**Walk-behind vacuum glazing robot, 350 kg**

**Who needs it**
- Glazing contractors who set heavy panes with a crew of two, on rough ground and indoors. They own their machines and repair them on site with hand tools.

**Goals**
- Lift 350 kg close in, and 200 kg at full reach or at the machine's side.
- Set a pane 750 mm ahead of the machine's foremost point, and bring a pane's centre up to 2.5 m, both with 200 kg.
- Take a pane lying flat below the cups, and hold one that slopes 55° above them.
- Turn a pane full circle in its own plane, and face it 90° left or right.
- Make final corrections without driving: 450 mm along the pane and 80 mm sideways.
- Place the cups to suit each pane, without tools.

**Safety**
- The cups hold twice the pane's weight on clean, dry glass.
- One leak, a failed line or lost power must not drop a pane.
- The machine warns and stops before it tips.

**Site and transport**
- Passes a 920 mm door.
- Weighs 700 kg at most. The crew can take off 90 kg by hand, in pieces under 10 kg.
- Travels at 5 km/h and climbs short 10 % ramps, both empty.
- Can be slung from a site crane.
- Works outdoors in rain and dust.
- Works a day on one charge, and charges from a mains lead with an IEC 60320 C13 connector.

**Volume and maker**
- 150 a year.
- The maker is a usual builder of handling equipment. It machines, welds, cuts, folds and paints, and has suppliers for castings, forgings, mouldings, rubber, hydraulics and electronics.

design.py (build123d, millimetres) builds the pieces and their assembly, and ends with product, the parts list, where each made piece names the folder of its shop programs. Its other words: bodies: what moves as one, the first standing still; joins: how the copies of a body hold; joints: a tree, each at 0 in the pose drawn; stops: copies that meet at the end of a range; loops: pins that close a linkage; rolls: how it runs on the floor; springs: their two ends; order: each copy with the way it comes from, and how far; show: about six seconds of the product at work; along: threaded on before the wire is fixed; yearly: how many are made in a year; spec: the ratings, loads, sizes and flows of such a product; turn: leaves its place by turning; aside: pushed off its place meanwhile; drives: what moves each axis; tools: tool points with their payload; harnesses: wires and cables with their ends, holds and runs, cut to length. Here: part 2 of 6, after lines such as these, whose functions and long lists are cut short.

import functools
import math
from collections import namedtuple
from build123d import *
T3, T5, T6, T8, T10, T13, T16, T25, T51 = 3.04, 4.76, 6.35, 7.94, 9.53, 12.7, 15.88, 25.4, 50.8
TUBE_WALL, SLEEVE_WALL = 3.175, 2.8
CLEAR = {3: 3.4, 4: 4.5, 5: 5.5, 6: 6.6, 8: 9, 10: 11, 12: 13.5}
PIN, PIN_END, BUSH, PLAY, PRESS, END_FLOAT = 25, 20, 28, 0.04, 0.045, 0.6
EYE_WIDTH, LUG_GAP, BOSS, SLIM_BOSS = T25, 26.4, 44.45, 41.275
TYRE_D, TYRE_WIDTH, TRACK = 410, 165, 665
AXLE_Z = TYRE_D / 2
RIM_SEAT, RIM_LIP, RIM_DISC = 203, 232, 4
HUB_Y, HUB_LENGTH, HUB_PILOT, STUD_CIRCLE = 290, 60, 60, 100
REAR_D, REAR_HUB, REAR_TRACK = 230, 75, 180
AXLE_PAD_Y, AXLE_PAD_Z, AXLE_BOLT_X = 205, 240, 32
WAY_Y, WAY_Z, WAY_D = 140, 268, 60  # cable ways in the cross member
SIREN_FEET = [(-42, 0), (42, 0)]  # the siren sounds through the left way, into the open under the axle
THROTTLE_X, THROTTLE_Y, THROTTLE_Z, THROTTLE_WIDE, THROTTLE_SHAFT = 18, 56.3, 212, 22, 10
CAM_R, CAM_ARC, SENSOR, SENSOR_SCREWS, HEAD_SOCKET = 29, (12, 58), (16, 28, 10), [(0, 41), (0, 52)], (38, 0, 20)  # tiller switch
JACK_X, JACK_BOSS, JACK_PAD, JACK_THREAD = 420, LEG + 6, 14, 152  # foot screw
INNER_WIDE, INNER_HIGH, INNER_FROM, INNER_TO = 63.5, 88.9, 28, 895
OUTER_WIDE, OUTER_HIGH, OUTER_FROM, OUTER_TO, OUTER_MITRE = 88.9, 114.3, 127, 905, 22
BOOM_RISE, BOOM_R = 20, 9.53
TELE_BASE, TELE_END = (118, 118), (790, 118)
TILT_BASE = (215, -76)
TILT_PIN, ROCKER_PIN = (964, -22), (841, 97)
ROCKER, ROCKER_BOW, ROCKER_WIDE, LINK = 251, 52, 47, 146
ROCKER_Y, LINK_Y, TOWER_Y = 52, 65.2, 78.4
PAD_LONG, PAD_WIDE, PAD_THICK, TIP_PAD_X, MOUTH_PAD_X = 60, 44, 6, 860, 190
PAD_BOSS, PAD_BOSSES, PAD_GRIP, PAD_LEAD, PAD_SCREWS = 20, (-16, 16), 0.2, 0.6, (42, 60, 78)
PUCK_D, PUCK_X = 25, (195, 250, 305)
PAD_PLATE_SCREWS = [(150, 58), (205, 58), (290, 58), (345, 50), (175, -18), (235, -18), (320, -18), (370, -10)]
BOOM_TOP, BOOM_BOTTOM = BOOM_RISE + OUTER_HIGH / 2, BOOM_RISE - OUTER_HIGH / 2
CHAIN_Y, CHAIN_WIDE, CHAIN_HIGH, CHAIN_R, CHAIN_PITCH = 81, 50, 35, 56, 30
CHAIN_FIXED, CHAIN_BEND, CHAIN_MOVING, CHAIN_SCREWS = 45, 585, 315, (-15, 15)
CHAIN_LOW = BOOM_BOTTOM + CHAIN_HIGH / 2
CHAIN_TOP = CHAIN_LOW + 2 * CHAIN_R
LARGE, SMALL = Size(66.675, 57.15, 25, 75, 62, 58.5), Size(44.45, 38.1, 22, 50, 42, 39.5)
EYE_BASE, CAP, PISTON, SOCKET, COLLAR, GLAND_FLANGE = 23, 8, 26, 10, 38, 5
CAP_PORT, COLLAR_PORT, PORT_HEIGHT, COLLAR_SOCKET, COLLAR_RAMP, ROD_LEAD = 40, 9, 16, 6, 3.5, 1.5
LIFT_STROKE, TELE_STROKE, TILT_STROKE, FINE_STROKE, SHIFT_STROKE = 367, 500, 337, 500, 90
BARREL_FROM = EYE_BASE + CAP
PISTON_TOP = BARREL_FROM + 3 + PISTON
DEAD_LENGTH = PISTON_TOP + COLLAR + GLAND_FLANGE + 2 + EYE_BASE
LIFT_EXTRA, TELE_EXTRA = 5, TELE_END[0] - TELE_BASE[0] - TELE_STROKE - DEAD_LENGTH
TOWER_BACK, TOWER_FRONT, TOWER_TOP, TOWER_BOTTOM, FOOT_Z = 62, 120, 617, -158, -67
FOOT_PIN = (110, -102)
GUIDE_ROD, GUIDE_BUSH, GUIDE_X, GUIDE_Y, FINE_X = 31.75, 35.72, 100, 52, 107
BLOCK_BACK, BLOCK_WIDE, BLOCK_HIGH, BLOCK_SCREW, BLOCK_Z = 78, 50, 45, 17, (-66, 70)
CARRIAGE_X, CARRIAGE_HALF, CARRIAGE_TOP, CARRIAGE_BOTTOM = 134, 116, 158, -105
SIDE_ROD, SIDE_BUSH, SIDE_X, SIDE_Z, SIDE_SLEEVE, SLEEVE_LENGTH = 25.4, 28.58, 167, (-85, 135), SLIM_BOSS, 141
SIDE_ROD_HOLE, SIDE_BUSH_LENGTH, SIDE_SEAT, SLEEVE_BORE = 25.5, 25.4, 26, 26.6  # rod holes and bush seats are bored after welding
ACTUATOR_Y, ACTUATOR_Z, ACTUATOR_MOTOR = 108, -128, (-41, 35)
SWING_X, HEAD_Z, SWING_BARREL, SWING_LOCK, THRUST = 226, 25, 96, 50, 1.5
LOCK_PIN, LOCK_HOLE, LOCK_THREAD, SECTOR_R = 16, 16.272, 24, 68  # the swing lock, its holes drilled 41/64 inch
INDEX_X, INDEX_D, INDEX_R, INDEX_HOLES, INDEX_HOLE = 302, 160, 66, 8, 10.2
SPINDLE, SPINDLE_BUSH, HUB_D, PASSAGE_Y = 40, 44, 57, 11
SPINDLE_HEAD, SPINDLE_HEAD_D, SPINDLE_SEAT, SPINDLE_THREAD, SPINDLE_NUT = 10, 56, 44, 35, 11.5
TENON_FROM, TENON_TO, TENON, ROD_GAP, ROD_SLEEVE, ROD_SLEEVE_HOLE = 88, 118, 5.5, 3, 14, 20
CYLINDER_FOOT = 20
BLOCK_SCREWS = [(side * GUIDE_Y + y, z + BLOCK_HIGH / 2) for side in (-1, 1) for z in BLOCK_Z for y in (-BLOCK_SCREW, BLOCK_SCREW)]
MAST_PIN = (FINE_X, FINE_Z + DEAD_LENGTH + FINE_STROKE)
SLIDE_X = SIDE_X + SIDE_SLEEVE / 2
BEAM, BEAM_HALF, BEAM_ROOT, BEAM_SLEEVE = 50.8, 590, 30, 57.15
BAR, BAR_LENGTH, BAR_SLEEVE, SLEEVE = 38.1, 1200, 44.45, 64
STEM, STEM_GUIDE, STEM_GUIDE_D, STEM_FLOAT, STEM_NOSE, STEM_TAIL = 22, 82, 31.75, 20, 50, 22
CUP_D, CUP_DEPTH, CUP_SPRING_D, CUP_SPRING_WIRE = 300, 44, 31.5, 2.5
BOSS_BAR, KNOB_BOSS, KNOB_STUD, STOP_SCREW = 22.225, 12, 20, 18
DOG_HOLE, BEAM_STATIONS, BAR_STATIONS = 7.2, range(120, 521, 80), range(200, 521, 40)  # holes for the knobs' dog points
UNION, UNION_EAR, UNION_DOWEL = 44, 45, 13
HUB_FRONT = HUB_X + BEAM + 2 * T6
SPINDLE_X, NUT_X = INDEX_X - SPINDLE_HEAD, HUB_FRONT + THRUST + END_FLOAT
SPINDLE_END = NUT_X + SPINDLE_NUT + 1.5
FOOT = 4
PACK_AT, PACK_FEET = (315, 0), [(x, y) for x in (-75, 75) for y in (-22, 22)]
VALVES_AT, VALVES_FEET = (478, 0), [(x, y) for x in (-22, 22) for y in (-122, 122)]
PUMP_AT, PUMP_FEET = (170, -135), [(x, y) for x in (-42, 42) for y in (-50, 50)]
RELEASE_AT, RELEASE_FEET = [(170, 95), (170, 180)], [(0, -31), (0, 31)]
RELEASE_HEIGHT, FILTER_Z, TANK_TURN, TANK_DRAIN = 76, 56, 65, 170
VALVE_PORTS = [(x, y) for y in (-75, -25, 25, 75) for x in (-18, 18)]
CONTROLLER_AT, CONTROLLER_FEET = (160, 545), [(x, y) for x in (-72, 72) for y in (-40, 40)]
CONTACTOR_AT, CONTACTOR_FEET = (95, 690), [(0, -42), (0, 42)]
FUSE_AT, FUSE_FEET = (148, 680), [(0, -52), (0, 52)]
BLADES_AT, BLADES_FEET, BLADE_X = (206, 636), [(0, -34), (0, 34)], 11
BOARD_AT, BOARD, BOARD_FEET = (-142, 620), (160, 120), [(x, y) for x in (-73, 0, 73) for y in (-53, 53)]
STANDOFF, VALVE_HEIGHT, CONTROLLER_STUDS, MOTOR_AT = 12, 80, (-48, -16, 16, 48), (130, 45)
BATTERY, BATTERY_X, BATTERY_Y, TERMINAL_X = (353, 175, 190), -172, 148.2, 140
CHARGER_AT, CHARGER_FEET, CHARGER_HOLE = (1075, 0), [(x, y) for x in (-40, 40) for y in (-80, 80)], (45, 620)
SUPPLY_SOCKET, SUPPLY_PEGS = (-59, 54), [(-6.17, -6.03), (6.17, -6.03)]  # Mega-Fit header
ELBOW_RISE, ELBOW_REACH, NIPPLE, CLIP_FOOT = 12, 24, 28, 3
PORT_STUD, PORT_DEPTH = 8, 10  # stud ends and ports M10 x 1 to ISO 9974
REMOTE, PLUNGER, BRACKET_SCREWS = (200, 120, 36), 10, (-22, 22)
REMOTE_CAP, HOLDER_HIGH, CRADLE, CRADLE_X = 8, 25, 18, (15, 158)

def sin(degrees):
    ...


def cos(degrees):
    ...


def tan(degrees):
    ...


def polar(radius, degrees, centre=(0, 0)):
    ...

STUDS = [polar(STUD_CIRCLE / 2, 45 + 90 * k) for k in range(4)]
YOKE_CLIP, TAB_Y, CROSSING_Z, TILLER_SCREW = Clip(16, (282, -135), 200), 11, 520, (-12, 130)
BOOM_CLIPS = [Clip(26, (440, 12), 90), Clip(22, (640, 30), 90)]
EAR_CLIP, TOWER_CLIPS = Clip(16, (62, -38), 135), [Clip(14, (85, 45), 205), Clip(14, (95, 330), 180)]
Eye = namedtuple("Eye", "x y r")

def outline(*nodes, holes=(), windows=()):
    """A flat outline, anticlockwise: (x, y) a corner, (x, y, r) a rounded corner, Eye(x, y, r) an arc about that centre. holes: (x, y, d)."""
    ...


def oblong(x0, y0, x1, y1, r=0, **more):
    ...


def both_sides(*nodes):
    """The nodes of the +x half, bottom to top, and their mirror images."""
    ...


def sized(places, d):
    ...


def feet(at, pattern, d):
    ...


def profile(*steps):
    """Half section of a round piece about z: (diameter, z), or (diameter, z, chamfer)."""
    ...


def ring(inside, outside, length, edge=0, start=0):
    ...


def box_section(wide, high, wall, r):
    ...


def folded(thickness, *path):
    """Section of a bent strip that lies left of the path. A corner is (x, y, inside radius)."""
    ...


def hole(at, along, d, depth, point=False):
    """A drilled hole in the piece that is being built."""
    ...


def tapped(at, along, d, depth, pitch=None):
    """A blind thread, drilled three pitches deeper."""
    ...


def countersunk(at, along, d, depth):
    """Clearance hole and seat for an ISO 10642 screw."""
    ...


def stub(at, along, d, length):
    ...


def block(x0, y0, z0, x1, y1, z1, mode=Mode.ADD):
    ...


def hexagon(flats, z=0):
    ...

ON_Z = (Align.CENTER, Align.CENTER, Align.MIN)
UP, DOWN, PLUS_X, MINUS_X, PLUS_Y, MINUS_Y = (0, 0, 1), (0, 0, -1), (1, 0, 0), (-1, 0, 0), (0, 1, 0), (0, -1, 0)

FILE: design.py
def make_outer_boom():
    with BuildPart() as part:
        extrude(Plane.YZ.offset(OUTER_FROM - 30) * box_section(OUTER_WIDE, OUTER_HIGH, T6, BOOM_R), OUTER_TO - OUTER_FROM + 30)
        split(bisect_by=Plane((OUTER_FROM, 0, 0), z_dir=(cos(OUTER_MITRE), 0, sin(OUTER_MITRE))))
        for x in PAD_SCREWS:
            hole((MOUTH_PAD_X + x, 0, OUTER_HIGH / 2), DOWN, CLEAR[6], OUTER_HIGH)
        for x in PUCK_X:
            hole((x, OUTER_WIDE / 2, 0), MINUS_Y, PUCK_D, OUTER_WIDE)
        for x, z in PAD_PLATE_SCREWS:
            hole((x, OUTER_WIDE / 2, z - BOOM_RISE), MINUS_Y, 6, OUTER_WIDE)
        for clip in BOOM_CLIPS:
            hole((clip.screw[0], -OUTER_WIDE / 2, clip.screw[1] - BOOM_RISE), PLUS_Y, 6, T6)
    return part.part


def pad_outline(under=0):
    return oblong((under - PAD_LONG) / 2, (under - PAD_WIDE) / 2, (PAD_LONG - under) / 2, (PAD_WIDE - under) / 2, 3)


def make_wear_pad():  # its two bosses sit in the inner tube's wall and take the drag; greased, and faced to suit each pair of tubes
    with BuildPart() as part:
        extrude(pad_outline(), PAD_THICK)
        for x in PAD_BOSSES:
            stub((x, 0, 0), DOWN, PAD_BOSS + PAD_GRIP, PAD_THICK)
        chamfer(part.edges().group_by(Axis.Z)[0], PAD_LEAD)
    return part.part


def make_mouth_pad():  # greased, and faced to suit each pair of tubes
    with BuildPart() as part:
        extrude(pad_outline(), PAD_THICK)
    return part.part


def make_pad_frame():  # screwed inside the outer tube, it takes the drag on the mouth pad's whole edge
    with BuildPart() as part:
        half = PAD_WIDE / 2 + 7
        extrude(oblong(-PAD_LONG / 2 - 10, -half, PAD_SCREWS[-1] + 10, half, 3, holes=[(x, 0, 6) for x in PAD_SCREWS], windows=[pad_outline(PAD_GRIP)]), T5)
    return part.part


def make_side_pad():  # faced to suit each pair of tubes
    with BuildPart() as part:
        revolve(ring(0, PUCK_D - 0.4, PAD_THICK + T6, 1), Axis.Z)
    return part.part


def make_pad_plate():
    with BuildPart() as part:
        lean = 47 * tan(OUTER_MITRE)
        extrude(outline((OUTER_FROM + 4 + lean, BOOM_RISE - 47, 4), (382 + lean, BOOM_RISE - 47, 4), (382 - lean, BOOM_RISE + 47, 4), (OUTER_FROM + 4 - lean, BOOM_RISE + 47, 4), holes=sized(PAD_PLATE_SCREWS, CLEAR[6])), T5)
    return part.part


def make_nose_plate():
    with BuildPart() as part:
        extrude(outline((770, BOOM_BOTTOM + 10, 8), (OUTER_TO, BOOM_BOTTOM + 2, 20), Eye(*TILT_PIN, 31), (967, 29, 20), (917, 68, 20), (880, BOOM_TOP, 10), Eye(*ROCKER_PIN, 21.5), (805, BOOM_TOP - 10, 8), (745, BOOM_TOP - 10, 8),
                        holes=[(*TILT_PIN, SLIM_BOSS + 0.2), (*ROCKER_PIN, 34.2)]), T6)
    return part.part


def make_nose_cap():
    with BuildPart() as part:
        extrude(oblong(-OUTER_WIDE / 2 + 2, -OUTER_HIGH / 2 + 2, OUTER_WIDE / 2 - 2, OUTER_HIGH / 2 - 2, 8, holes=[(0, -45, 8)]), T5)
    return part.part


def make_tilt_boss():
    with BuildPart() as part:
        revolve(ring(BUSH, SLIM_BOSS, 2 * TOWER_Y - 1, 0.8), Axis.Z)
    return part.part


def make_rocker_boss():
    with BuildPart() as part:
        half, shoulder, d = ROCKER_Y - 0.4, OUTER_WIDE / 2, 2 * (ROCKER_PIN[1] - BOOM_TOP)
        revolve(profile((BUSH, -half, 0.5), (34, -half, 0.5), (34, -shoulder), (d, -shoulder), (d, shoulder), (34, shoulder), (34, half, 0.5), (BUSH, half, 0.5)), Axis.Z)
    return part.part


def make_telescope_lug():
    with BuildPart() as part:
        low = BOOM_TOP - TELE_END[1]
        extrude(outline((-45, low), (27, low), Eye(0, 0, 22), holes=[(0, 0, PIN)]), T10)
    return part.part


def make_tilt_lug():
    with BuildPart() as part:
        high = BOOM_BOTTOM - TILT_BASE[1]
        extrude(outline(Eye(0, 0, 22), (22, high - 8, 4), (70, high - 8, 3), (70, high), (-24, high), holes=[(0, 0, PIN)]), T10)
    return part.part


def make_chain_tray():
    with BuildPart() as part:
        extrude(oblong(CHAIN_MOVING, OUTER_WIDE / 2 - 15, CHAIN_BEND + 20, CHAIN_Y + CHAIN_WIDE / 2, 5, holes=[(CHAIN_MOVING + 12, CHAIN_Y + y, 5.5) for y in CHAIN_SCREWS]), T5)
    return part.part


def make_chain_bracket():
    with BuildPart() as part:
        extrude(oblong(CHAIN_FIXED, INNER_WIDE / 2 + T10, CHAIN_FIXED + 48, CHAIN_Y + CHAIN_WIDE / 2, 3, holes=[(CHAIN_FIXED + 12, CHAIN_Y + y, 5.5) for y in CHAIN_SCREWS]), T5)
    return part.part


def make_rocker():
    with BuildPart() as part:
        half = ROCKER_WIDE / 2
        with BuildSketch():
            with BuildLine():
                outer = ThreePointArc(polar(21, 228), (ROCKER / 2, -ROCKER_BOW - half), polar(25, -46, (ROCKER, 0)))
                inner = ThreePointArc(polar(21, 48), (ROCKER / 2, half - ROCKER_BOW), polar(25, 134, (ROCKER, 0)))
                ThreePointArc(inner @ 0, (-21, 0), outer @ 0)
                ThreePointArc(outer @ 1, (ROCKER + 25, 0), inner @ 1)
            make_face()
        extrude(amount=T13, dir=UP)
        hole((0, 0, T13), DOWN, PIN_END, T13)
        hole((ROCKER, 0, T13), DOWN, BUSH, T13)
    return part.part


def make_knee_boss():  # cross tube on the tilt rod, which bears close to the rockers
    with BuildPart() as part:
        revolve(ring(BUSH, SLIM_BOSS, 2 * ROCKER_Y - 1, 0.8), Axis.Z)
    return part.part


def make_tilt_link():
    with BuildPart() as part:
        extrude(outline(Eye(0, 0, 22), (34, -13, 15), (LINK - 34, -13, 15), Eye(LINK, 0, 21.5), (LINK - 34, 13, 15), (34, 13, 15), holes=[(0, 0, PIN_END), (LINK, 0, BUSH)]), T13)
    return part.part


# ---------------------------------------------------------------- hydraulic cylinders
def barrel(size, stroke):
    """Sawn from cylinder tube to EN 10305, which is bought honed to H8."""
    with BuildPart() as part:
        revolve(ring(size.bore, size.outside, PISTON_TOP + stroke - BARREL_FROM, start=BARREL_FROM), Axis.Z)
        hole((0, size.outside / 2, CAP_PORT), MINUS_Y, 8, 8)
    return part.part


def piston_rod(size, length):  # ground and hard-chromed; the chamfer leads it into the seals
    with BuildPart() as part:
        revolve(ring(0, size.rod, length + DEAD_LENGTH - PISTON_TOP - EYE_BASE + SOCKET, ROD_LEAD), Axis.Z)
        tapped((0, 0, 0), UP, 12, 22)
    return part.part


def cylinder_cap(size):  # bevelled for a butt weld through the barrel's wall, which the spigot backs
    bevel = (size.outside - size.bore) / 2 - 0.7
    with BuildPart() as part:
        revolve(profile((0, 0), (size.outside, 0, 1), (size.outside, CAP, bevel), (size.bore - 0.2, CAP), (size.bore - 0.2, CAP + 2.5, 0.5), (0, CAP + 2.5)), Axis.Z)
    return part.part


def cylinder_collar(size):
    """Its socket centres it on the barrel and takes the fillet. The gland's seat is bored after welding;
    it is wider than the piston seal, which so passes the port freely and is closed by the ramp"""
    relief, socket = size.thread + 0.5, size.outside + 0.15
    with BuildPart() as part:
        revolve(profile((size.bore, 0), (socket, 0), (socket, -COLLAR_SOCKET), (size.collar, -COLLAR_SOCKET), (size.collar, COLLAR, 0.5), (size.thread, COLLAR), (size.thread, 27), (relief, 27), (relief, 23),
                        (size.seat, 23, 0.5), (size.seat, COLLAR_RAMP), (size.bore, 1)), Axis.Z)
        hole((0, size.collar / 2, COLLAR_PORT), MINUS_Y, 8, 12)
    return part.part


def gland(size):
    """Grooves for the rod seal, the wiper and a 2.5 O-ring; two holes for a pin spanner"""
    top, guide, seal, spigot, groove, relief = COLLAR + GLAND_FLANGE, size.rod + 0.1, size.rod + 6, size.seat - 0.06, size.seat - 4, size.thread - 2.4
    lip = size.rod + 4.4
    with BuildPart() as part:
        revolve(profile((lip, 0.5, 0.5), (size.bore - 4, 0.5, 0.5), (size.bore - 4, 13), (spigot, 13, 0.5), (spigot, 16), (groove, 16), (groove, 19.3), (spigot, 19.3), (spigot, 25),
                        (size.thread, 25, 0.7), (size.thread, COLLAR - 3), (relief, COLLAR - 3), (relief, COLLAR), (size.collar, COLLAR), (size.collar, top, 0.5),
                        (seal, top), (seal, top - 4), (guide, top - 4), (guide, 8), (seal, 8), (seal, 2), (lip, 2)), Axis.Z)
        for y in (-1, 1):
            hole((0, y * (size.thread / 2 - 2), top), DOWN, 4, 2.5, point=True)
    return part.part


def piston(size):  # an O-ring in the socket keeps the oil from passing along the screw
    land, groove, socket = size.bore - 0.4, size.bore - 8, size.rod + 0.05
    with BuildPart() as part:
        revolve(profile((0, 0), (size.bore - 6, 0, 0.5), (size.bore - 6, 10), (land, 10, 0.5), (land, 15), (groove, 15), (groove, 20), (land, 20), (land, PISTON, 0.5), (socket, PISTON, 0.5),
                        (socket, 24.3), (size.rod + 4, 24.3), (size.rod + 4, 21), (socket, 21), (socket, PISTON - SOCKET), (0, PISTON - SOCKET)), Axis.Z)
        countersunk((0, 0, 0), UP, 12, PISTON)
    return part.part


def make_lift_cylinder_barrel():
    return barrel(LARGE, LIFT_STROKE)


def make_tilt_cylinder_barrel():
    return barrel(LARGE, TILT_STROKE)


def make_telescope_cylinder_barrel():
    return barrel(SMALL, TELE_STROKE)


def make_lift_piston_rod():
    return piston_rod(LARGE, LIFT_STROKE + LIFT_EXTRA)


def make_tilt_piston_rod():
    return piston_rod(LARGE, TILT_STROKE + EYE_BASE - SLIM_BOSS / 2)


def make_telescope_piston_rod():
    return piston_rod(SMALL, TELE_STROKE + TELE_EXTRA)


def make_tower_piston_rod():
    return piston_rod(SMALL, FINE_STROKE)


def make_large_cap():
    return cylinder_cap(LARGE)


def make_small_cap():
    return cylinder_cap(SMALL)


def make_large_collar():
    return cylinder_collar(LARGE)


def make_small_collar():
    return cylinder_collar(SMALL)


def make_large_gland():
    return gland(LARGE)


def make_small_gland():
    return gland(SMALL)


def make_large_piston():
    return piston(LARGE)


def make_small_piston():
    return piston(SMALL)


def make_cylinder_eye():
    with BuildPart() as part:
        extrude(outline((-16, -EYE_BASE), (16, -EYE_BASE), Eye(0, 0, 21), holes=[(0, 0, BUSH)]), EYE_WIDTH)
    return part.part


def make_cylinder_foot():
    with BuildPart() as part:
        revolve(ring(12, 31, CYLINDER_FOOT), Axis.Z)
    return part.part


def make_port_boss():  # port M10 x 1 to ISO 9974
    with BuildPart() as part:
        revolve(profile((4, -1.5), (7.9, -1.5), (7.9, 0), (15.875, 0), (15.875, PORT_HEIGHT, 0.5), (4, PORT_HEIGHT)), Axis.Z)
        tapped((0, 0, PORT_HEIGHT), DOWN, 10, PORT_DEPTH, 1)
    return part.part


# ---------------------------------------------------------------- tower
def make_tower_side():
    with BuildPart() as part:
        extrude(outline((TOWER_BACK, TOWER_BOTTOM, 8), (CARRIAGE_X - 1, TOWER_BOTTOM, 8), (CARRIAGE_X - 1, FOOT_Z - 10), (TOWER_FRONT, FOOT_Z + 60), (TOWER_FRONT, TOWER_TOP), (TOWER_BACK, TOWER_TOP), (TOWER_BACK, 75, 85), Eye(0, 0, 30), (TOWER_BACK, -100, 40),
                        holes=[(0, 0, PIN), (*FOOT_PIN, PIN), *[(*clip.screw, 6) for clip in (EAR_CLIP, *TOWER_CLIPS)]], windows=[oblong(TENON_FROM - 0.15, FOOT_Z - T13, TENON_TO + 0.15, FOOT_Z + 0.3)]), T10)
    return part.part


def make_tower_back():
    with BuildPart() as part:
        extrude(oblong(-TOWER_Y, 265, TOWER_Y, TOWER_TOP, windows=[oblong(-45, 385, 25, 520, 15)]), T5)
    return part.part


def make_tower_foot():  # its tenons bear in the sides and are plug-welded from outside, so the corners stay free for guide blocks and links
    with BuildPart() as part:
        link, front, tip = LINK_Y - 1, CARRIAGE_X - 4, TOWER_Y + TENON
        half = [(80, -link, 3), (TENON_FROM, -link, 2), (TENON_FROM, -tip), (TENON_TO, -tip), (TENON_TO, -TOWER_Y), (front, -TOWER_Y, 3)]
        extrude(outline(*half, *[(x, -y, *r) for x, y, *r in reversed(half)], holes=[(GUIDE_X, -GUIDE_Y, 12.3), (GUIDE_X, GUIDE_Y, 12.3), (FINE_X, 0, CLEAR[12])]), T13)
    return part.part


def make_tower_cap():
    with BuildPart() as part:
        half, mast = TOWER_Y + T10 - 3, 32
        extrude(outline((TOWER_BACK, -half, 3), (TOWER_FRONT, -half, 3), (TOWER_FRONT, -mast, 3), (82, -mast, 6), (82, mast, 6), (TOWER_FRONT, mast, 3), (TOWER_FRONT, half, 3), (TOWER_BACK, half, 3),
                        (TOWER_BACK - 8, 45, 10), (13, 35, 15), (13, -35, 15), (TOWER_BACK - 8, -45, 10), holes=[(GUIDE_X, -GUIDE_Y, ROD_SLEEVE_HOLE), (GUIDE_X, GUIDE_Y, ROD_SLEEVE_HOLE), (38, 0, 26)]), T10)
    return part.part


def make_guide_rod():
    with BuildPart() as part:
        length = TOWER_TOP - FOOT_Z - ROD_GAP
        Cylinder(GUIDE_ROD / 2, length, align=ON_Z)
        tapped((0, 0, 0), UP, 12, 24)
        tapped((0, 0, length), DOWN, 12, 24)
    return part.part


def make_rod_sleeve():  # bolted on the guide rod's top, it slides in the tower cap and so takes up the welded tower's length
    with BuildPart() as part:
        revolve(ring(12.3, ROD_SLEEVE_HOLE - 0.1, ROD_SLEEVE, 0.3), Axis.Z)
    return part.part


def make_guide_block():
    with BuildPart() as part:
        front = CARRIAGE_X - GUIDE_X
        extrude(oblong(BLOCK_BACK - GUIDE_X, -BLOCK_WIDE / 2, front, BLOCK_WIDE / 2, 2, holes=[(0, 0, GUIDE_BUSH)]), BLOCK_HIGH)
        for y in (-BLOCK_SCREW, BLOCK_SCREW):
            tapped((front, y, BLOCK_HIGH / 2), MINUS_X, 8, 14)
    return part.part


def make_carriage_plate():
    with BuildPart() as part:
        half, mast, top = CARRIAGE_HALF, LUG_GAP / 2, MAST_PIN[1] - 40
        extrude(outline(Eye(-ACTUATOR_Y, ACTUATOR_Z, 16), (-ACTUATOR_Y + 22, CARRIAGE_BOTTOM, 5), (half, CARRIAGE_BOTTOM), (half, CARRIAGE_TOP), (mast, CARRIAGE_TOP), (mast, top), (-mast, top), (-mast, CARRIAGE_TOP), (-half, CARRIAGE_TOP), (-half, CARRIAGE_BOTTOM),
                        holes=[(-ACTUATOR_Y, ACTUATOR_Z, 10)], windows=[oblong(-60, -25, 60, 60, 20)]), T10)
        for y, z in BLOCK_SCREWS:
            countersunk((y, z, T10), DOWN, 8, T10)
    return part.part


def make_carriage_end():  # hollowed for the index disc and the hub plate, which pass it when the head is swung aside
    with BuildPart() as part:
        extrude(outline((CARRIAGE_X, CARRIAGE_BOTTOM), Eye(SIDE_X, SIDE_Z[0], 20), (CARRIAGE_X + 24, HEAD_Z - 30), (CARRIAGE_X + 24, HEAD_Z + 30), Eye(SIDE_X, SIDE_Z[1], 20), (CARRIAGE_X, CARRIAGE_TOP), holes=[(SIDE_X, z, SIDE_ROD_HOLE) for z in SIDE_Z]), T10)
        hole((SWING_X, HEAD_Z, 0), UP, INDEX_D + 6, T10)
    return part.part


def make_mast_rib():
    with BuildPart() as part:
        x, z = MAST_PIN
        extrude(outline((CARRIAGE_X, CARRIAGE_TOP), (CARRIAGE_X + 28, CARRIAGE_TOP, 3), (CARRIAGE_X + 28, z + 8, 10), (CARRIAGE_X, z + 28, 10), Eye(x, z, 22), (CARRIAGE_X, z - 24, 3), holes=[(x, z, PIN)]), T10)
    return part.part


def make_side_rod():
    with BuildPart() as part:
        half = CARRIAGE_HALF + T10 - 0.3
        Cylinder(SIDE_ROD / 2, 2 * half)
        tapped((0, 0, half), DOWN, 8, 16)
        tapped((0, 0, -half), UP, 8, 16)
    return part.part


def make_side_sleeve():
    with BuildPart() as part:
        seat, end = SIDE_SEAT, SLEEVE_LENGTH
        revolve(profile((SIDE_BUSH, 0, 0.8), (SIDE_SLEEVE, 0, 0.8), (SIDE_SLEEVE, end, 0.8), (SIDE_BUSH, end, 0.8), (SIDE_BUSH, end - seat), (SLEEVE_BORE, end - seat), (SLEEVE_BORE, seat), (SIDE_BUSH, seat)), Axis.Z)
    return part.part


def make_slide_plate():
    with BuildPart() as part:
        low, high = SIDE_Z
        extrude(outline((-60, low - 15, 5), (20, low - 15, 15), Eye(ACTUATOR_Y, ACTUATOR_Z, 20), (60, low + 15, 10), (32, low + 30, 15), (32, high - 30, 15), (60, high - 15, 5), (60, high + 15, 5),
                        (-60, high + 15, 5), (-60, high - 15, 5), (-32, high - 30, 15), (-32, low + 30, 15), (-60, low + 15, 5)), T10)
        countersunk((ACTUATOR_Y, ACTUATOR_Z, T10), DOWN, 10, T10)
    return part.part


def make_slide_rib():
    with BuildPart() as part:
        extrude(oblong(SIDE_X - 15, SIDE_Z[0] + SIDE_SLEEVE / 2, SLIDE_X, SIDE_Z[1] - SIDE_SLEEVE / 2, 2), T10)
    return part.part


def make_swing_barrel():
    with BuildPart() as part:
        revolve(ring(BUSH, BOSS, SWING_BARREL, 0.8), Axis.Z)
    return part.part


def make_swing_lug():
    with BuildPart() as part:
        back = SLIDE_X + T10 - SWING_X
        extrude(outline((back, -31), (30, -31, 29), (30, 31, 29), (back, 31), holes=[(0, 0, BOSS + 0.2)]), T10)
    return part.part


def make_swing_sector():
    with BuildPart() as part:
        back, beyond = SLIDE_X + T10 - SWING_X, SECTOR_R + 6
        with BuildSketch():
            Circle(SECTOR_R)
            add(outline((back, -31), (-14, -beyond), (beyond, -beyond), (beyond, beyond), (-14, beyond), (back, 31)), mode=Mode.INTERSECT)
            Circle(BOSS / 2 + 0.1, mode=Mode.SUBTRACT)
            with PolarLocations(SWING_LOCK, 5, -90, 225):
                Circle(LOCK_HOLE / 2, mode=Mode.SUBTRACT)
        extrude(amount=T8)
    return part.part


def yoke_outline(holes):
    front = INDEX_X - SWING_X
    return outline(Eye(0, 0, 24), (front, -32), (front, 32), holes=[(0, 0, PIN), *holes])


def make_upper_yoke_plate():
    with BuildPart() as part:
        extrude(yoke_outline([(SWING_LOCK, 0, LOCK_THREAD)]), T13)
    return part.part


def make_lower_yoke_plate():
    with BuildPart() as part:
        extrude(yoke_outline([(SPINDLE_X - SWING_X - ELBOW_RISE, y, 11) for y in (-PASSAGE_Y, PASSAGE_Y)]), T13)
    return part.part


def make_index_disc():
    with BuildPart() as part:
        with BuildSketch():
            Circle(INDEX_D / 2)
            Circle(SPINDLE_SEAT / 2 + 0.1, mode=Mode.SUBTRACT)
            with PolarLocations(INDEX_R, INDEX_HOLES):
                Circle(INDEX_HOLE / 2, mode=Mode.SUBTRACT)
        extrude(amount=T13)
    return part.part


def make_hose_tab():
    with BuildPart() as part:
        x, z = YOKE_CLIP.screw
        extrude(outline(Eye(x, z, 10), (INDEX_X, -105, 20), (INDEX_X, -70), (INDEX_X - 8, -70, 2), holes=[(x, z, 6)]), T5)
    return part.part


def make_spindle():  # its head is welded behind the index disc with an 8 mm fillet all round; a passage for each vacuum circuit
    with BuildPart() as part:
        length, shoulder, seat, journal, relief = SPINDLE_END - SPINDLE_X, NUT_X - SPINDLE_X, SPINDLE_HEAD + T13 - 0.2, SPINDLE - PLAY, SPINDLE_THREAD - 2.2
        revolve(profile((0, 0), (SPINDLE_HEAD_D, 0, 1), (SPINDLE_HEAD_D, SPINDLE_HEAD), (SPINDLE_SEAT, SPINDLE_HEAD), (SPINDLE_SEAT, seat - 5), (journal, seat), (journal, shoulder, 0.3), (relief, shoulder),
                        (relief, shoulder + 3), (SPINDLE_THREAD, shoulder + 3), (SPINDLE_THREAD, length, 0.9), (0, length)), Axis.Z)
        tapped((0, 0, length), DOWN, 10, 22)
        hole((UNION_DOWEL, 0, length), DOWN, 4, 8, point=True)
        for y in (-PASSAGE_Y, PASSAGE_Y):
            hole((0, y, 0), UP, 7, length)
            tapped((0, y, 0), UP, 10, PORT_DEPTH, 1)
    return part.part


# ---------------------------------------------------------------- cup frame
def make_frame_hub():
    with BuildPart() as part:
        revolve(ring(SPINDLE_BUSH, HUB_D, BEAM + 2 * T6, 0.8), Axis.Z)
    return part.part


def make_rear_hub_plate():
    with BuildPart() as part:
        extrude(outline((-22, -80, 8), (22, -80, 8), Eye(INDEX_R, 0, 16), (22, 80, 8), (-22, 80, 8), (-48, 0, 40), holes=[(0, 0, HUB_D + 0.2), (INDEX_R, 0, BOSS_BAR + 0.2)]), T6)
    return part.part


def make_plunger_boss():
    with BuildPart() as part:
        revolve(ring(16, BOSS_BAR, T13), Axis.Z)
    return part.part


def make_front_hub_plate():
    with BuildPart() as part:
        extrude(outline(*both_sides((22, -80, 8), (54, 0, 20), (22, 80, 8)), holes=[(0, 0, HUB_D + 0.2), (-UNION_EAR, 0, 5), (UNION_EAR, 0, 5)]), T6)
    return part.part


def make_beam_arm():
    with BuildPart() as part:
        extrude(Plane.XY.offset(BEAM_ROOT) * box_section(BEAM, BEAM, TUBE_WALL, 6.35), BEAM_HALF - BEAM_ROOT)
        hole((-BEAM / 2, 0, BEAM_HALF - STOP_SCREW), PLUS_X, 5, TUBE_WALL)
        for z in BEAM_STATIONS:
            hole((-BEAM / 2, 0, z), PLUS_X, DOG_HOLE, TUBE_WALL)
    return part.part


def make_cup_bar():
    with BuildPart() as part:
        extrude(box_section(BAR, BAR, TUBE_WALL, 6.35), BAR_LENGTH / 2, both=True)
        for side in (-1, 1):
            hole((-BAR / 2, 0, side * (BAR_LENGTH / 2 - STOP_SCREW)), PLUS_X, 5, TUBE_WALL)
        for z in (0, *BAR_STATIONS, *[-z for z in BAR_STATIONS]):
            hole((BAR / 2, 0, z), MINUS_X, DOG_HOLE, TUBE_WALL)
    return part.part


def sleeve(size):
    with BuildPart() as part:
        extrude(box_section(size, size, SLEEVE_WALL, 5.5), SLEEVE / 2, both=True)
        hole((size / 2, 0, 0), MINUS_X, CLEAR[10], SLEEVE_WALL)
    return part.part


def make_beam_sleeve():
    return sleeve(BEAM_SLEEVE)


def make_bar_sleeve():
    return sleeve(BAR_SLEEVE)


def make_threaded_boss():
    with BuildPart() as part:
        revolve(ring(10, BOSS_BAR, KNOB_BOSS), Axis.Z)
    return part.part


def make_stem_guide():
    with BuildPart() as part:
        revolve(ring(STEM, STEM_GUIDE_D, STEM_GUIDE, 0.5), Axis.Z)
    return part.part


def make_cup_stem():  # hollow, so that the vacuum reaches the cup from behind
    with BuildPart() as part:
        collar, nose = STEM_GUIDE + STEM_FLOAT, STEM_GUIDE + STEM_FLOAT + STEM_NOSE
        revolve(profile((10, -STEM_TAIL), (16, -STEM_TAIL, 1), (16, -3), (13.8, -3), (13.8, 0), (STEM - 0.08, 0, 0.5), (STEM - 0.08, collar), (25, collar), (25, nose), (13.8, nose), (13.8, nose + 3), (16, nose + 3),
                        (16, nose + 18, 1), (9, nose + 18), (9, PORT_DEPTH - STEM_TAIL), (10, PORT_DEPTH - STEM_TAIL)), Axis.Z)
    return part.part


def make_cup_spring():
    with BuildPart() as part:
        revolve(ring(CUP_SPRING_D - 2 * CUP_SPRING_WIRE, CUP_SPRING_D, STEM_FLOAT + STEM_NOSE), Axis.Z)
    return part.part


def make_main_board():
    with BuildPart() as part:
        extrude(oblong(-BOARD[0] / 2, -BOARD[1] / 2, BOARD[0] / 2, BOARD[1] / 2, holes=sized(BOARD_FEET, 4.3) + feet(SUPPLY_SOCKET, SUPPLY_PEGS, 3)), 1.6)
    return part.part


# ---------------------------------------------------------------- bought units
def make_front_tyre():
    with BuildPart() as part:
        half, r = TYRE_WIDTH / 2, TYRE_D / 2
        section = outline(*both_sides((half - 28, r - 18, 15), (half - 12, 150, 40), (half - 26, RIM_SEAT / 2), (half - 14, RIM_SEAT / 2), (half - 14, RIM_LIP / 2 + 1), (half + 1, 145, 60), (half - 3, r, 26)))
        revolve(Plane((0, 0, 0), x_dir=UP, z_dir=PLUS_Y) * section, Axis.Z)
        for z in (-32, 26):
            revolve(ring(TYRE_D - 12, TYRE_D + 2, 6, start=z), Axis.Z, mode=Mode.SUBTRACT)
        for z, wide, deep, start in ((-60, 56, 18, 0), (0, 52, 6, 6), (60, 56, 18, 0)):
            with Locations((0, 0, z)), PolarLocations(r, 30, start):
                Box(2 * deep - 4, 12, wide, mode=Mode.SUBTRACT)
    return part.part


def make_front_rim():
    with BuildPart() as part:
        half, disc, well = TYRE_WIDTH / 2 - 14, HUB_Y + HUB_LENGTH - TRACK / 2, RIM_SEAT - 26
        revolve(profile((HUB_PILOT, disc), (well, disc), (well, -half + 22), (RIM_SEAT - 6, -half + 12), (RIM_SEAT - 6, -half - 3), (RIM_LIP, -half - 3), (RIM_LIP, -half), (RIM_SEAT, -half), (RIM_SEAT, -half + 14), (well + 6, -half + 24),
                        (well + 6, half - 24), (RIM_SEAT, half - 14), (RIM_SEAT, half), (RIM_LIP, half), (RIM_LIP, half + 3), (RIM_SEAT - 6, half + 3, 3), (RIM_SEAT - 6, half - 12), (well, half - 22), (well, disc + RIM_DISC, 8), (HUB_PILOT, disc + RIM_DISC)), Axis.Z)
        for x, y in STUDS:
            hole((x, y, disc), UP, 13, RIM_DISC)
        stub((0, well / 2 + 1, half - 30), (0, -1, 1.5), 8, 28)
    return part.part


def make_rear_tyre():
    with BuildPart() as part:
        revolve(Plane.XZ * outline((70, -32), (REAR_D / 2, -32, 14), (REAR_D / 2, 32, 14), (70, 32)), Axis.Z)
    return part.part


def make_rear_wheel_centre():
    with BuildPart() as part:
        half = REAR_HUB / 2
        revolve(profile((PIN, -half), (56, -half), (60, -4), (130, -4), (134, -32), (140, -32), (140, 32), (134, 32), (130, 4), (60, 4), (56, half), (PIN, half)), Axis.Z)
    return part.part


def make_transaxle():
    with BuildPart() as part:
        stub((0, -270, 0), PLUS_Y, 56, 540)
        extrude(Plane.XZ.offset(130) * outline(Eye(0, 0, 78), Eye(*MOTOR_AT, 60)), -95)
        stub((MOTOR_AT[0], -35, MOTOR_AT[1]), PLUS_Y, 112, 185)
        stub((MOTOR_AT[0], 150, MOTOR_AT[1]), PLUS_Y, 90, 40)
        block(MOTOR_AT[0] + 35, 112, MOTOR_AT[1], MOTOR_AT[0] + 64, 148, MOTOR_AT[1] + 32)
        for side in (-1, 1):
            block(-45, side * AXLE_PAD_Y - 20, 0, 45, side * AXLE_PAD_Y + 20, AXLE_PAD_Z - AXLE_Z)
            hole((0, side * 270, 0), (0, -side, 0), 30, 60)
            for x in (-AXLE_BOLT_X, AXLE_BOLT_X):
                hole((x, side * AXLE_PAD_Y, AXLE_PAD_Z - AXLE_Z), DOWN, 10, 22)
    return part.part


def make_half_shaft():  # with its key
    with BuildPart() as part:
        end = HUB_LENGTH + 5.5
        revolve(profile((0, -80), (29.94, -80), (29.94, 0), (PIN - PLAY, 0), (PIN - PLAY, end, 1), (0, end)), Axis.Z)
        block(0, -3.98, 8, 15.5, 3.98, 48)
        hole((0, 0, end), DOWN, 8, 16)
    return part.part


def make_battery():  # case L5 to EN 50342-2, its posts sunk in the lid
    with BuildPart() as part:
        extrude(oblong(-BATTERY[0] / 2, -BATTERY[1] / 2, BATTERY[0] / 2, BATTERY[1] / 2, 8), BATTERY[2])
        for x in (-TERMINAL_X, TERMINAL_X):
            block(x - 50, -60, BATTERY[2] - 15, x + 50, 60, BATTERY[2], Mode.SUBTRACT)
            stub((x, 0, BATTERY[2]), DOWN, 20, 15)
    return part.part


def make_power_pack():  # motor, start relay, manifold and tank with the gear pump in it
    with BuildPart() as part:
        block(-85, -32, 0, 85, 32, FOOT)
        block(-60, -20, FOOT, 60, 20, 135)
        stub((0, 20, 72), PLUS_Y, 114, 175)
        stub((0, -20, 72), MINUS_Y, 130, 205)
        stub((0, -180, 130), UP, 36, 28)
        stub((0, 110, 125), UP, 50, 42)
        stub((0, 110, 167), UP, 16, 6)
        stub((0, 170, 125), UP, 16, 16)
        block(20, 101, 141, 40, 119, 161)  # socket of the relay coil
        for x in (-30, 30):
            hole((x, 0, 135), DOWN, 10, PORT_DEPTH)
        for x, y in PACK_FEET:
            hole((x, y, 0), UP, CLEAR[6], FOOT)
    return part.part


def make_valve_block():
    with BuildPart() as part:
        block(-32, -132, 0, 32, 132, FOOT)
        block(-32, -108, FOOT, 32, 108, VALVE_HEIGHT)
        block(-11, -124, 30, 11, -108, 70)  # socket, Deutsch DT 12
        for x, y in VALVE_PORTS:
            stub((0, y, 42), (x, 0, 0), 36, 74)
            hole((x, y, VALVE_HEIGHT), DOWN, 10, PORT_DEPTH)
        for x in (-15, 15):
            hole((x, 108, 55), MINUS_Y, 10, PORT_DEPTH)
        for x, y in VALVES_FEET:
            hole((x, y, 0), UP, CLEAR[6], FOOT)
    return part.part


def make_vacuum_pump():
    with BuildPart() as part:
        block(-50, -60, 0, 50, 60, FOOT)
        block(-30, -10, FOOT, 30, 60, 92)
        stub((0, -10, 40), MINUS_Y, 62, 80)
        hole((0, 60, 62), MINUS_Y, 10, 12)
        for x, y in PUMP_FEET:
            hole((x, y, 0), UP, CLEAR[6], FOOT)
    return part.part


def make_vacuum_filter():  # between the cups and each circuit's valve; its bowl catches the water from wet panes
    with BuildPart() as part:
        block(-22, -22, -14, 22, 22, 16)
        stub((0, -22, 0), MINUS_Y, 17, 6)
        stub((0, -28, 0), MINUS_Y, 10, PORT_STUD)
        revolve(profile((0, -46), (36, -46, 5), (36, -14), (0, -14)), Axis.Z)
    return part.part


def make_pump_fitting():
    with BuildPart() as part:
        stub((0, 0, 0), DOWN, 10, PORT_STUD)
        extrude(hexagon(14), 10)
        extrude(Plane.XY.offset(10) * outline(Eye(-7.5, 0, 7.5), Eye(7.5, 0, 7.5)), 25)
    return part.part


def make_vacuum_valve():
    with BuildPart() as part:
        block(-18, -38, 0, 18, 38, FOOT)
        block(-28, -22, FOOT, 28, 22, 45)
        block(-26, -15, 45, 0, 15, 82)
        block(2, -15, 45, 28, 15, RELEASE_HEIGHT)
        hole((15, 0, RELEASE_HEIGHT), DOWN, 10, PORT_DEPTH)
        hole((28, 0, FILTER_Z), MINUS_X, 10, PORT_DEPTH)
        for x, y in RELEASE_FEET:
            hole((x, y, 0), UP, CLEAR[6], FOOT)
    return part.part


def make_vacuum_switch():
    with BuildPart() as part:
        revolve(profile((0, -PORT_STUD), (10, -PORT_STUD), (10, 0), (24, 0), (24, 42, 2), (0, 42)), Axis.Z)
    return part.part


def make_vacuum_gauge():
    with BuildPart() as part:
        revolve(profile((0, -38), (12, -38), (12, -26), (41, -26), (41, 0), (46, 0), (46, 3, 1), (38, 3), (38, 2), (0, 2)), Axis.Z)
    return part.part


def make_isolator():
    with BuildPart() as part:
        revolve(profile((0, -T5 - 45), (56, -T5 - 45, 3), (56, -T5), (25, -T5), (25, 4), (12, 4), (12, -15), (0, -15)), Axis.Z)
        block(11, -10, -T5, 13, 10, 4, Mode.SUBTRACT)
        for y in (-15, 15):
            stub((0, y, -T5 - 45), DOWN, 16, 8)
    return part.part


def make_isolator_nut():
    with BuildPart() as part:
        revolve(ring(25, 76, 3), Axis.Z)
    return part.part


def make_isolator_key():
    with BuildPart() as part:
        stub((0, 0, -15), UP, 12, 35)
        extrude(Plane.XY.offset(16) * outline(Eye(0, 0, 11), Eye(-10, -26, 6)), 20)
    return part.part


def make_traction_controller():
    with BuildPart() as part:
        block(-80, -48, 0, 80, 48, FOOT)
        extrude(Plane.XY.offset(FOOT) * oblong(-64, -46, 64, 46, 6), 40)
        for x in CONTROLLER_STUDS:
            stub((x, -28, 44), UP, 14, 10)
        for x, y in CONTROLLER_FEET:
            hole((x, y, 0), UP, CLEAR[5], FOOT)
    return part.part


def make_main_contactor():
    with BuildPart() as part:
        block(-20, -50, 0, 20, 50, FOOT)
        extrude(Plane.XY.offset(FOOT) * oblong(-26, -32, 26, 32, 6), 60)
        for y in (-18, 18):
            stub((0, y, 64), UP, 16, 8)
        for x, y in CONTACTOR_FEET:
            hole((x, y, 0), UP, CLEAR[5], FOOT)
    return part.part


def make_main_fuse():
    with BuildPart() as part:
        block(-16, -60, 0, 16, 60, FOOT)
        block(-16, -44, FOOT, 16, 44, 24)
        block(-10, -18, 24, 10, 18, 30)
        for y in (-31, 31):
            stub((0, y, 24), UP, 16, 10)
        for x, y in FUSE_FEET:
            hole((x, y, 0), UP, CLEAR[5], FOOT)
    return part.part


def make_fuse_block():
    with BuildPart() as part:
        block(-16, -42, 0, 16, 42, FOOT)
        block(-21, -25, FOOT, 21, 25, 32)
        for x in (-BLADE_X, BLADE_X):
            block(x - 2.5, -9.5, 32, x + 2.5, 9.5, 42)
            stub((x, 25, 24), PLUS_Y, 14, 4)
        for x, y in BLADES_FEET:
            hole((x, y, 0), UP, CLEAR[5], FOOT)
    return part.part


def make_siren():
    with BuildPart() as part:
        extrude(outline(*[Eye(x, y, 9) for x, y in SIREN_FEET], holes=sized(SIREN_FEET, CLEAR[5])), FOOT)
        revolve(profile((0, -4), (20, -4), (WAY_D - 8, -22), (WAY_D - 4, -22), (WAY_D - 4, 0), (68, 0), (68, 36, 4), (0, 36)), Axis.Z)
    return part.part


def make_charger():
    with BuildPart() as part:
        block(-50, -88, 0, 50, 88, FOOT)
        extrude(Plane.YZ.offset(-60) * oblong(-70, 0, 70, 75, 6), 120)
        block(45, -12, 30, 60, 12, 47, Mode.SUBTRACT)  # mains inlet to IEC 60320 C14
        for x, y in CHARGER_FEET:
            hole((x, y, 0), UP, CLEAR[6], FOOT)
    return part.part

def make_tiller_head():
    with BuildPart() as part:
        for z, front, rear, half in ((0, -28, 28, 32), (45, -42, 38, 44), (130, -48, 52, 56), (200, -28, 56, 56), (236, -8, 48, 44)):
            with BuildSketch(Plane.XY.offset(z)):
                add(oblong(front, -half, rear, half, 16))
        loft()
        for side in (-1, 1):
            with BuildLine() as grip:
                FilletPolyline((14, side * 25, 28), (62, side * 185, 62), (70, side * 185, 178), (26, side * 40, 178), radius=46)
            with BuildSketch(Plane(grip.wire() @ 0, z_dir=grip.wire() % 0)):
                Circle(15)
            sweep(path=grip.wire())
        extrude(oblong(-18.8, -22, 18.8, 22, 4), -40)
        stub(HEAD_SOCKET, MINUS_X, 14, 12)
        for side in (PLUS_Y, MINUS_Y):
            stub((THROTTLE_X, 0, THROTTLE_Z), side, THROTTLE_SHAFT, THROTTLE_Y + THROTTLE_WIDE)
        hole((0, 22, -20), MINUS_Y, 6, 44)
    return part.part


def make_belly_switch():
    with BuildPart() as part:
        extrude(Plane.XZ * outline((-8, 0), (48, 0), (62, -10), (68, -4, 2), (42, 22, 20), (-8, 20, 12)), 40, both=True)
    return part.part


def make_throttle():
    with BuildPart() as part:
        extrude(outline(Eye(0, 0, 13), Eye(-30, -6, 7), holes=[(0, 0, THROTTLE_SHAFT)]), THROTTLE_WIDE)
    return part.part


def make_tiller_switch():
    with BuildPart() as part:
        face = CAM_R + 1.5
        extrude(oblong(-SENSOR[0] / 2, face, SENSOR[0] / 2, face + SENSOR[1], 1, holes=sized(SENSOR_SCREWS, CLEAR[3])), SENSOR[2])
    return part.part


def make_remote():
    with BuildPart() as part:
        extrude(Plane.YZ.offset(REMOTE_CAP) * oblong(0, 0, REMOTE[1], REMOTE[2], 10), REMOTE[0] - 2 * REMOTE_CAP)
        with Locations((95, REMOTE[1] / 2, REMOTE[2])), GridLocations(32, 52, 4, 2):
            Box(20, 42, 1.2)
    return part.part


def make_remote_cap():
    with BuildPart() as part:
        extrude(oblong(-REMOTE[1] / 2, -REMOTE[2] / 2, REMOTE[1] / 2, REMOTE[2] / 2, 10), REMOTE_CAP)
        chamfer(part.faces().sort_by(Axis.Z)[-1].edges(), 3)
    return part.part


def make_stop_button():
    with BuildPart() as part:
        revolve(profile((0, 0), (22, 0), (22, 10), (30, 12), (30, 24, 3), (0, 24)), Axis.Z)
    return part.part


def make_lifting_ring():
    with BuildPart() as part:
        link = Plane.XY.offset(9) * oblong(-19, -62, 19, 0, 18).wire()
        with BuildSketch(Plane(link @ 0, z_dir=link % 0)):
            Circle(6)
        sweep(path=link)
        extrude(Plane.YZ * outline((-16, 0), (16, 0), (12, 20, 8), (-12, 20, 8)), 12, both=True)
    return part.part


def chain_run(band, start, z):
    """A run of energy chain links with its end bracket at start; band gives its side view for a height."""
    with BuildPart() as part:
        extrude(Plane.XZ * band(CHAIN_HIGH), CHAIN_WIDE / 2, both=True)
        extrude(Plane.XZ * band(CHAIN_HIGH - 8), CHAIN_WIDE / 2 - 5, both=True, mode=Mode.SUBTRACT)
        with Locations(*[(x, y, z) for x in range(start + CHAIN_PITCH, CHAIN_BEND, CHAIN_PITCH) for y in (-CHAIN_WIDE / 2, CHAIN_WIDE / 2)]):
            Box(2, 3, CHAIN_HIGH + 2, mode=Mode.SUBTRACT)
        for y in CHAIN_SCREWS:
            stub((start + 12, y, z - CHAIN_HIGH / 2), UP, 9, 6)
            hole((start + 12, y, z - CHAIN_HIGH / 2), UP, 5, 6)
    return part.part


def make_energy_chain_fixed_run():
    return chain_run(lambda high: oblong(CHAIN_FIXED, CHAIN_TOP - high / 2, CHAIN_BEND, CHAIN_TOP + high / 2), CHAIN_FIXED, CHAIN_TOP)


def chain_bend(high):
    front, low, top, r = CHAIN_BEND + CHAIN_R + high / 2 + 1, CHAIN_LOW - high / 2, CHAIN_TOP + high / 2, CHAIN_R - high / 2 - 0.5
    return folded(high, (CHAIN_MOVING, low), (front, low, r), (front, top, r), (CHAIN_BEND, top))


def make_energy_chain_moving_run():
    return chain_run(chain_bend, CHAIN_MOVING, CHAIN_LOW)


def make_shift_actuator():
    with BuildPart() as part:
        stub((0, 0, 0), UP, 24, 36)
        stub((8, 0, 22), PLUS_X, 36, 140)
        extrude(Plane.YZ.offset(36) * outline(Eye(0, 22, 20), Eye(*ACTUATOR_MOTOR, 20)), 30)
        stub((66, *ACTUATOR_MOTOR), PLUS_X, 38, 75)
        hole((148, 0, 22), MINUS_X, 20, 120)
        hole((0, 0, 0), UP, 10.2, 36)
    return part.part


def make_shift_actuator_rod():
    with BuildPart() as part:
        stub((0, 0, 10), UP, 22, SLIDE_X - CARRIAGE_X - T10 - 10)
        stub((-8, 0, 22), MINUS_X, 19.9, 134)
        hole((0, 0, 10), UP, 10, 40)
    return part.part


def make_spindle_nut():  # tightened against the spindle's shoulder, it carries the cup frame when the cups face down
    with BuildPart() as part:
        revolve(ring(SPINDLE_THREAD, 52, SPINDLE_NUT, 0.5), Axis.Z)
        with PolarLocations(26, 4, 45):
            Box(4, 5, SPINDLE_NUT, align=ON_Z, mode=Mode.SUBTRACT)
    return part.part


def make_union_core():
    with BuildPart() as part:
        revolve(profile((10.5, 0), (52, 0), (52, 4), (36, 4), (36, UNION), (10.5, UNION)), Axis.Z)
        hole((0, UNION_DOWEL, 0), UP, 4.3, 6)
    return part.part


def make_union_housing():
    with BuildPart() as part:
        lift = SPINDLE_END - HUB_FRONT
        revolve(profile((64, 0), (72, 0), (72, lift + UNION - 2, 2), (36.1, lift + UNION - 2), (36.1, lift + 4.5), (64, lift + 4.5)), Axis.Z)
        for side in (-1, 1):
            extrude(outline(Eye(side * UNION_EAR, 0, 7), Eye(side * 40, 0, 7), holes=[(side * UNION_EAR, 0, CLEAR[5])]), FOOT)
    return part.part


def plunger(pin, d, flats):
    with BuildPart() as part:
        revolve(ring(pin, d, 12, start=-12), Axis.Z)
        extrude(hexagon(flats), PLUNGER)
        hole((0, 0, 0), UP, pin, PLUNGER)
    return part.part


def plunger_pin(pin, knob):
    with BuildPart() as part:
        reach, d, neck = T13 + THRUST + T8, pin - 0.05, pin + 6
        revolve(profile((0, -reach), (d, -reach, 1), (d, PLUNGER), (neck, PLUNGER), (neck, PLUNGER + 7), (knob, PLUNGER + 10), (knob, PLUNGER + 17, 2), (0, PLUNGER + 17)), Axis.Z)
    return part.part


def make_swing_plunger():
    return plunger(LOCK_PIN, LOCK_THREAD, 27)


def make_swing_lock_pin():
    return plunger_pin(LOCK_PIN, 33)


def make_index_plunger():
    return plunger(10, 16, 19)


def make_index_pin():
    return plunger_pin(10, 25)


def make_ball_lock_pin():
    with BuildPart() as part:
        revolve(profile((0, -58), (10, -58, 1), (10, 0), (18, 0), (14, 14), (24, 18), (24, 24, 2), (0, 24)), Axis.Z)
    return part.part


def make_stabiliser_foot():  # drawn screwed up for travel
    with BuildPart() as part:
        revolve(profile((0, 0), (40, 0, 1), (40, 6), (24, JACK_PAD), (16, JACK_PAD), (16, JACK_THREAD), (0, JACK_THREAD)), Axis.Z)
        extrude(hexagon(10, JACK_THREAD), 12)
    return part.part


def make_cup_plate():
    with BuildPart() as part:
        revolve(profile((16, 0), (60, 0, 2), (60, 16), (CUP_D - 30, 16), (CUP_D - 30, 24), (16, 24)), Axis.Z)
    return part.part


def make_suction_cup_seal():
    with BuildPart() as part:
        revolve(profile((16, 24), (CUP_D - 30, 24), (CUP_D - 30, 16), (CUP_D - 54, 16), (CUP_D - 54, 11), (CUP_D - 16, 11, 3), (CUP_D - 12, 28), (CUP_D, CUP_DEPTH - 2), (CUP_D, CUP_DEPTH), (CUP_D - 8, CUP_DEPTH), (CUP_D - 40, 28), (16, 28)), Axis.Z)
    return part.part


def make_star_knob():
    with BuildPart() as part:
        revolve(profile((0, -4), (7, -4, 0.6), (7, 0), (10, 0, 0.6), (10, KNOB_STUD), (20, KNOB_STUD), (20, KNOB_STUD + 14), (50, KNOB_STUD + 18), (50, KNOB_STUD + 32, 3), (0, KNOB_STUD + 32)), Axis.Z)
        with Locations((0, 0, KNOB_STUD)), PolarLocations(28, 7):
            Cylinder(8, 40, align=ON_Z, mode=Mode.SUBTRACT)
    return part.part


def tube_plug(size):
    inside = size / 2 - TUBE_WALL
    with BuildPart() as part:
        extrude(oblong(-size / 2, -size / 2, size / 2, size / 2, 6.35), 4)
        extrude(oblong(-inside, -inside, inside, inside, 3.2), -10)
    return part.part


def hose_clip(bore):
    """A rubber-lined P-clip to DIN 3016: the screw stands at the origin, the bundle runs along y."""
    centre = clip_centre(bore)
    with BuildPart() as part:
        block(-8, -7.5, 0, centre[0], 7.5, CLIP_FOOT)
        stub((centre[0], -7.5, centre[2]), PLUS_Y, bore + 5, 15)
        hole((centre[0], -7.5, centre[2]), PLUS_Y, bore, 15)
        hole((0, 0, 0), UP, CLEAR[6], CLIP_FOOT)
    return part.part


def clip_centre(bore):
    return bore / 2 + 11, 0, bore / 2 + 3


def plain_ring(inside, outside, length):
    with BuildPart() as part:
        revolve(ring(inside, outside, length), Axis.Z)
    return part.part


def o_ring(inside, cord):
    with BuildPart() as part:
        Torus((inside + cord) / 2, cord / 2)
    return part.part


def screw(standard, d, length):
    """The origin lies in the face that bears on the work (countersunk: the head's top), and the shank points down."""
    shank, key = [(0, -length), (d, -length, 0.6)], {3: 2.5, 4: 3, 5: 4, 6: 5, 8: 6, 10: 8, 12: 10}[d]
    head = {3: 5.5, 4: 7, 5: 8.5, 6: 10, 8: 13, 10: 16, 12: 18}[d]
    with BuildPart() as part:
        if standard == "ISO4762":
            revolve(profile(*shank, (d, 0), (head, 0), (head, d, d / 10), (0, d)), Axis.Z)
            extrude(hexagon(key, d), -0.55 * d, mode=Mode.SUBTRACT)
        elif standard == "ISO7380":
            revolve(profile(*shank, (d, 0), (d + 4.5, 0), (d + 4.5, 0.5), (d + 2.5, 0.33 * d), (0.85 * d, 0.55 * d), (0, 0.55 * d)), Axis.Z)
            extrude(hexagon(key - 1, 0.55 * d), -0.35 * d, mode=Mode.SUBTRACT)
        elif standard == "ISO10642":
            revolve(profile(*shank, (d, -0.62 * d), (2.24 * d, 0), (0, 0)), Axis.Z)
            extrude(hexagon({8: 5, 10: 6, 12: 8}[d]), -0.4 * d, mode=Mode.SUBTRACT)
        else:
            revolve(profile(*shank, (d, 0), (0, 0)), Axis.Z)
            extrude(hexagon(head), 0.63 * d)
    return part.part


def nut(d, flats, high, collar=0):
    with BuildPart() as part:
        extrude(hexagon(flats), high)
        if collar:
            stub((0, 0, high), UP, flats - 1, collar)
        hole((0, 0, 0), UP, d, high + collar)
    return part.part


def make_elbow():  # its hose leaves along x
    with BuildPart() as part:
        stub((0, 0, 0), DOWN, 10, PORT_STUD)
        extrude(hexagon(13), 5)
        stub((0, 0, 5), UP, 13, ELBOW_RISE + 2)
        stub((0, 0, ELBOW_RISE), PLUS_X, 11, ELBOW_REACH)
    return part.part


def make_hose_burst_valve():  # screwed into the cylinder's port, it shuts when more oil leaves than the pump can drive out; its hose leaves along x
    with BuildPart() as part:
        revolve(profile((0, -PORT_STUD), (10, -PORT_STUD), (10, 0), (15, 0), (15, 5), (17, 5, 0.5), (17, 19, 1), (0, 19)), Axis.Z)
        extrude(hexagon(14, 19), 5)
        stub((0, 0, ELBOW_RISE), PLUS_X, 11, ELBOW_REACH)
    return part.part


def make_hose_nipple():
    with BuildPart() as part:
        stub((0, 0, 0), DOWN, 10, PORT_STUD)
        extrude(hexagon(14), 8)
        stub((0, 0, 8), UP, 12, NIPPLE - 8)
    return part.part


def make_port_plug():
    with BuildPart() as part:
        revolve(profile((0, -PORT_STUD), (10, -PORT_STUD), (10, 0), (14, 0), (14, 3), (0, 3)), Axis.Z)
        extrude(hexagon(5, 3), -4, mode=Mode.SUBTRACT)
    return part.part


def make_cable_gland():
    with BuildPart() as part:
        stub((0, 0, -8), UP, 16, 8)
        extrude(hexagon(19), 3.5)
        revolve(profile((0, 3.5), (15, 3.5), (15, 5.5), (21, 5.5), (21, 25, 3), (0, 25)), Axis.Z)
        hole((0, 0, -8), UP, 7.5, 33)
    return part.part


def grommet(bore, seat, wall):
    with BuildPart() as part:
        revolve(profile((bore, -wall - 2), (seat, -wall - 2), (seat + 2.5, -wall), (seat, -wall), (seat, 0), (seat + 5, 0), (seat + 5, 2), (bore, 2)), Axis.Z)
    return part.part


def make_grommet():
    return grommet(17, 25, T5)


def make_motor_cable_grommet():
    return grommet(WAY_D - 8, WAY_D, T6)
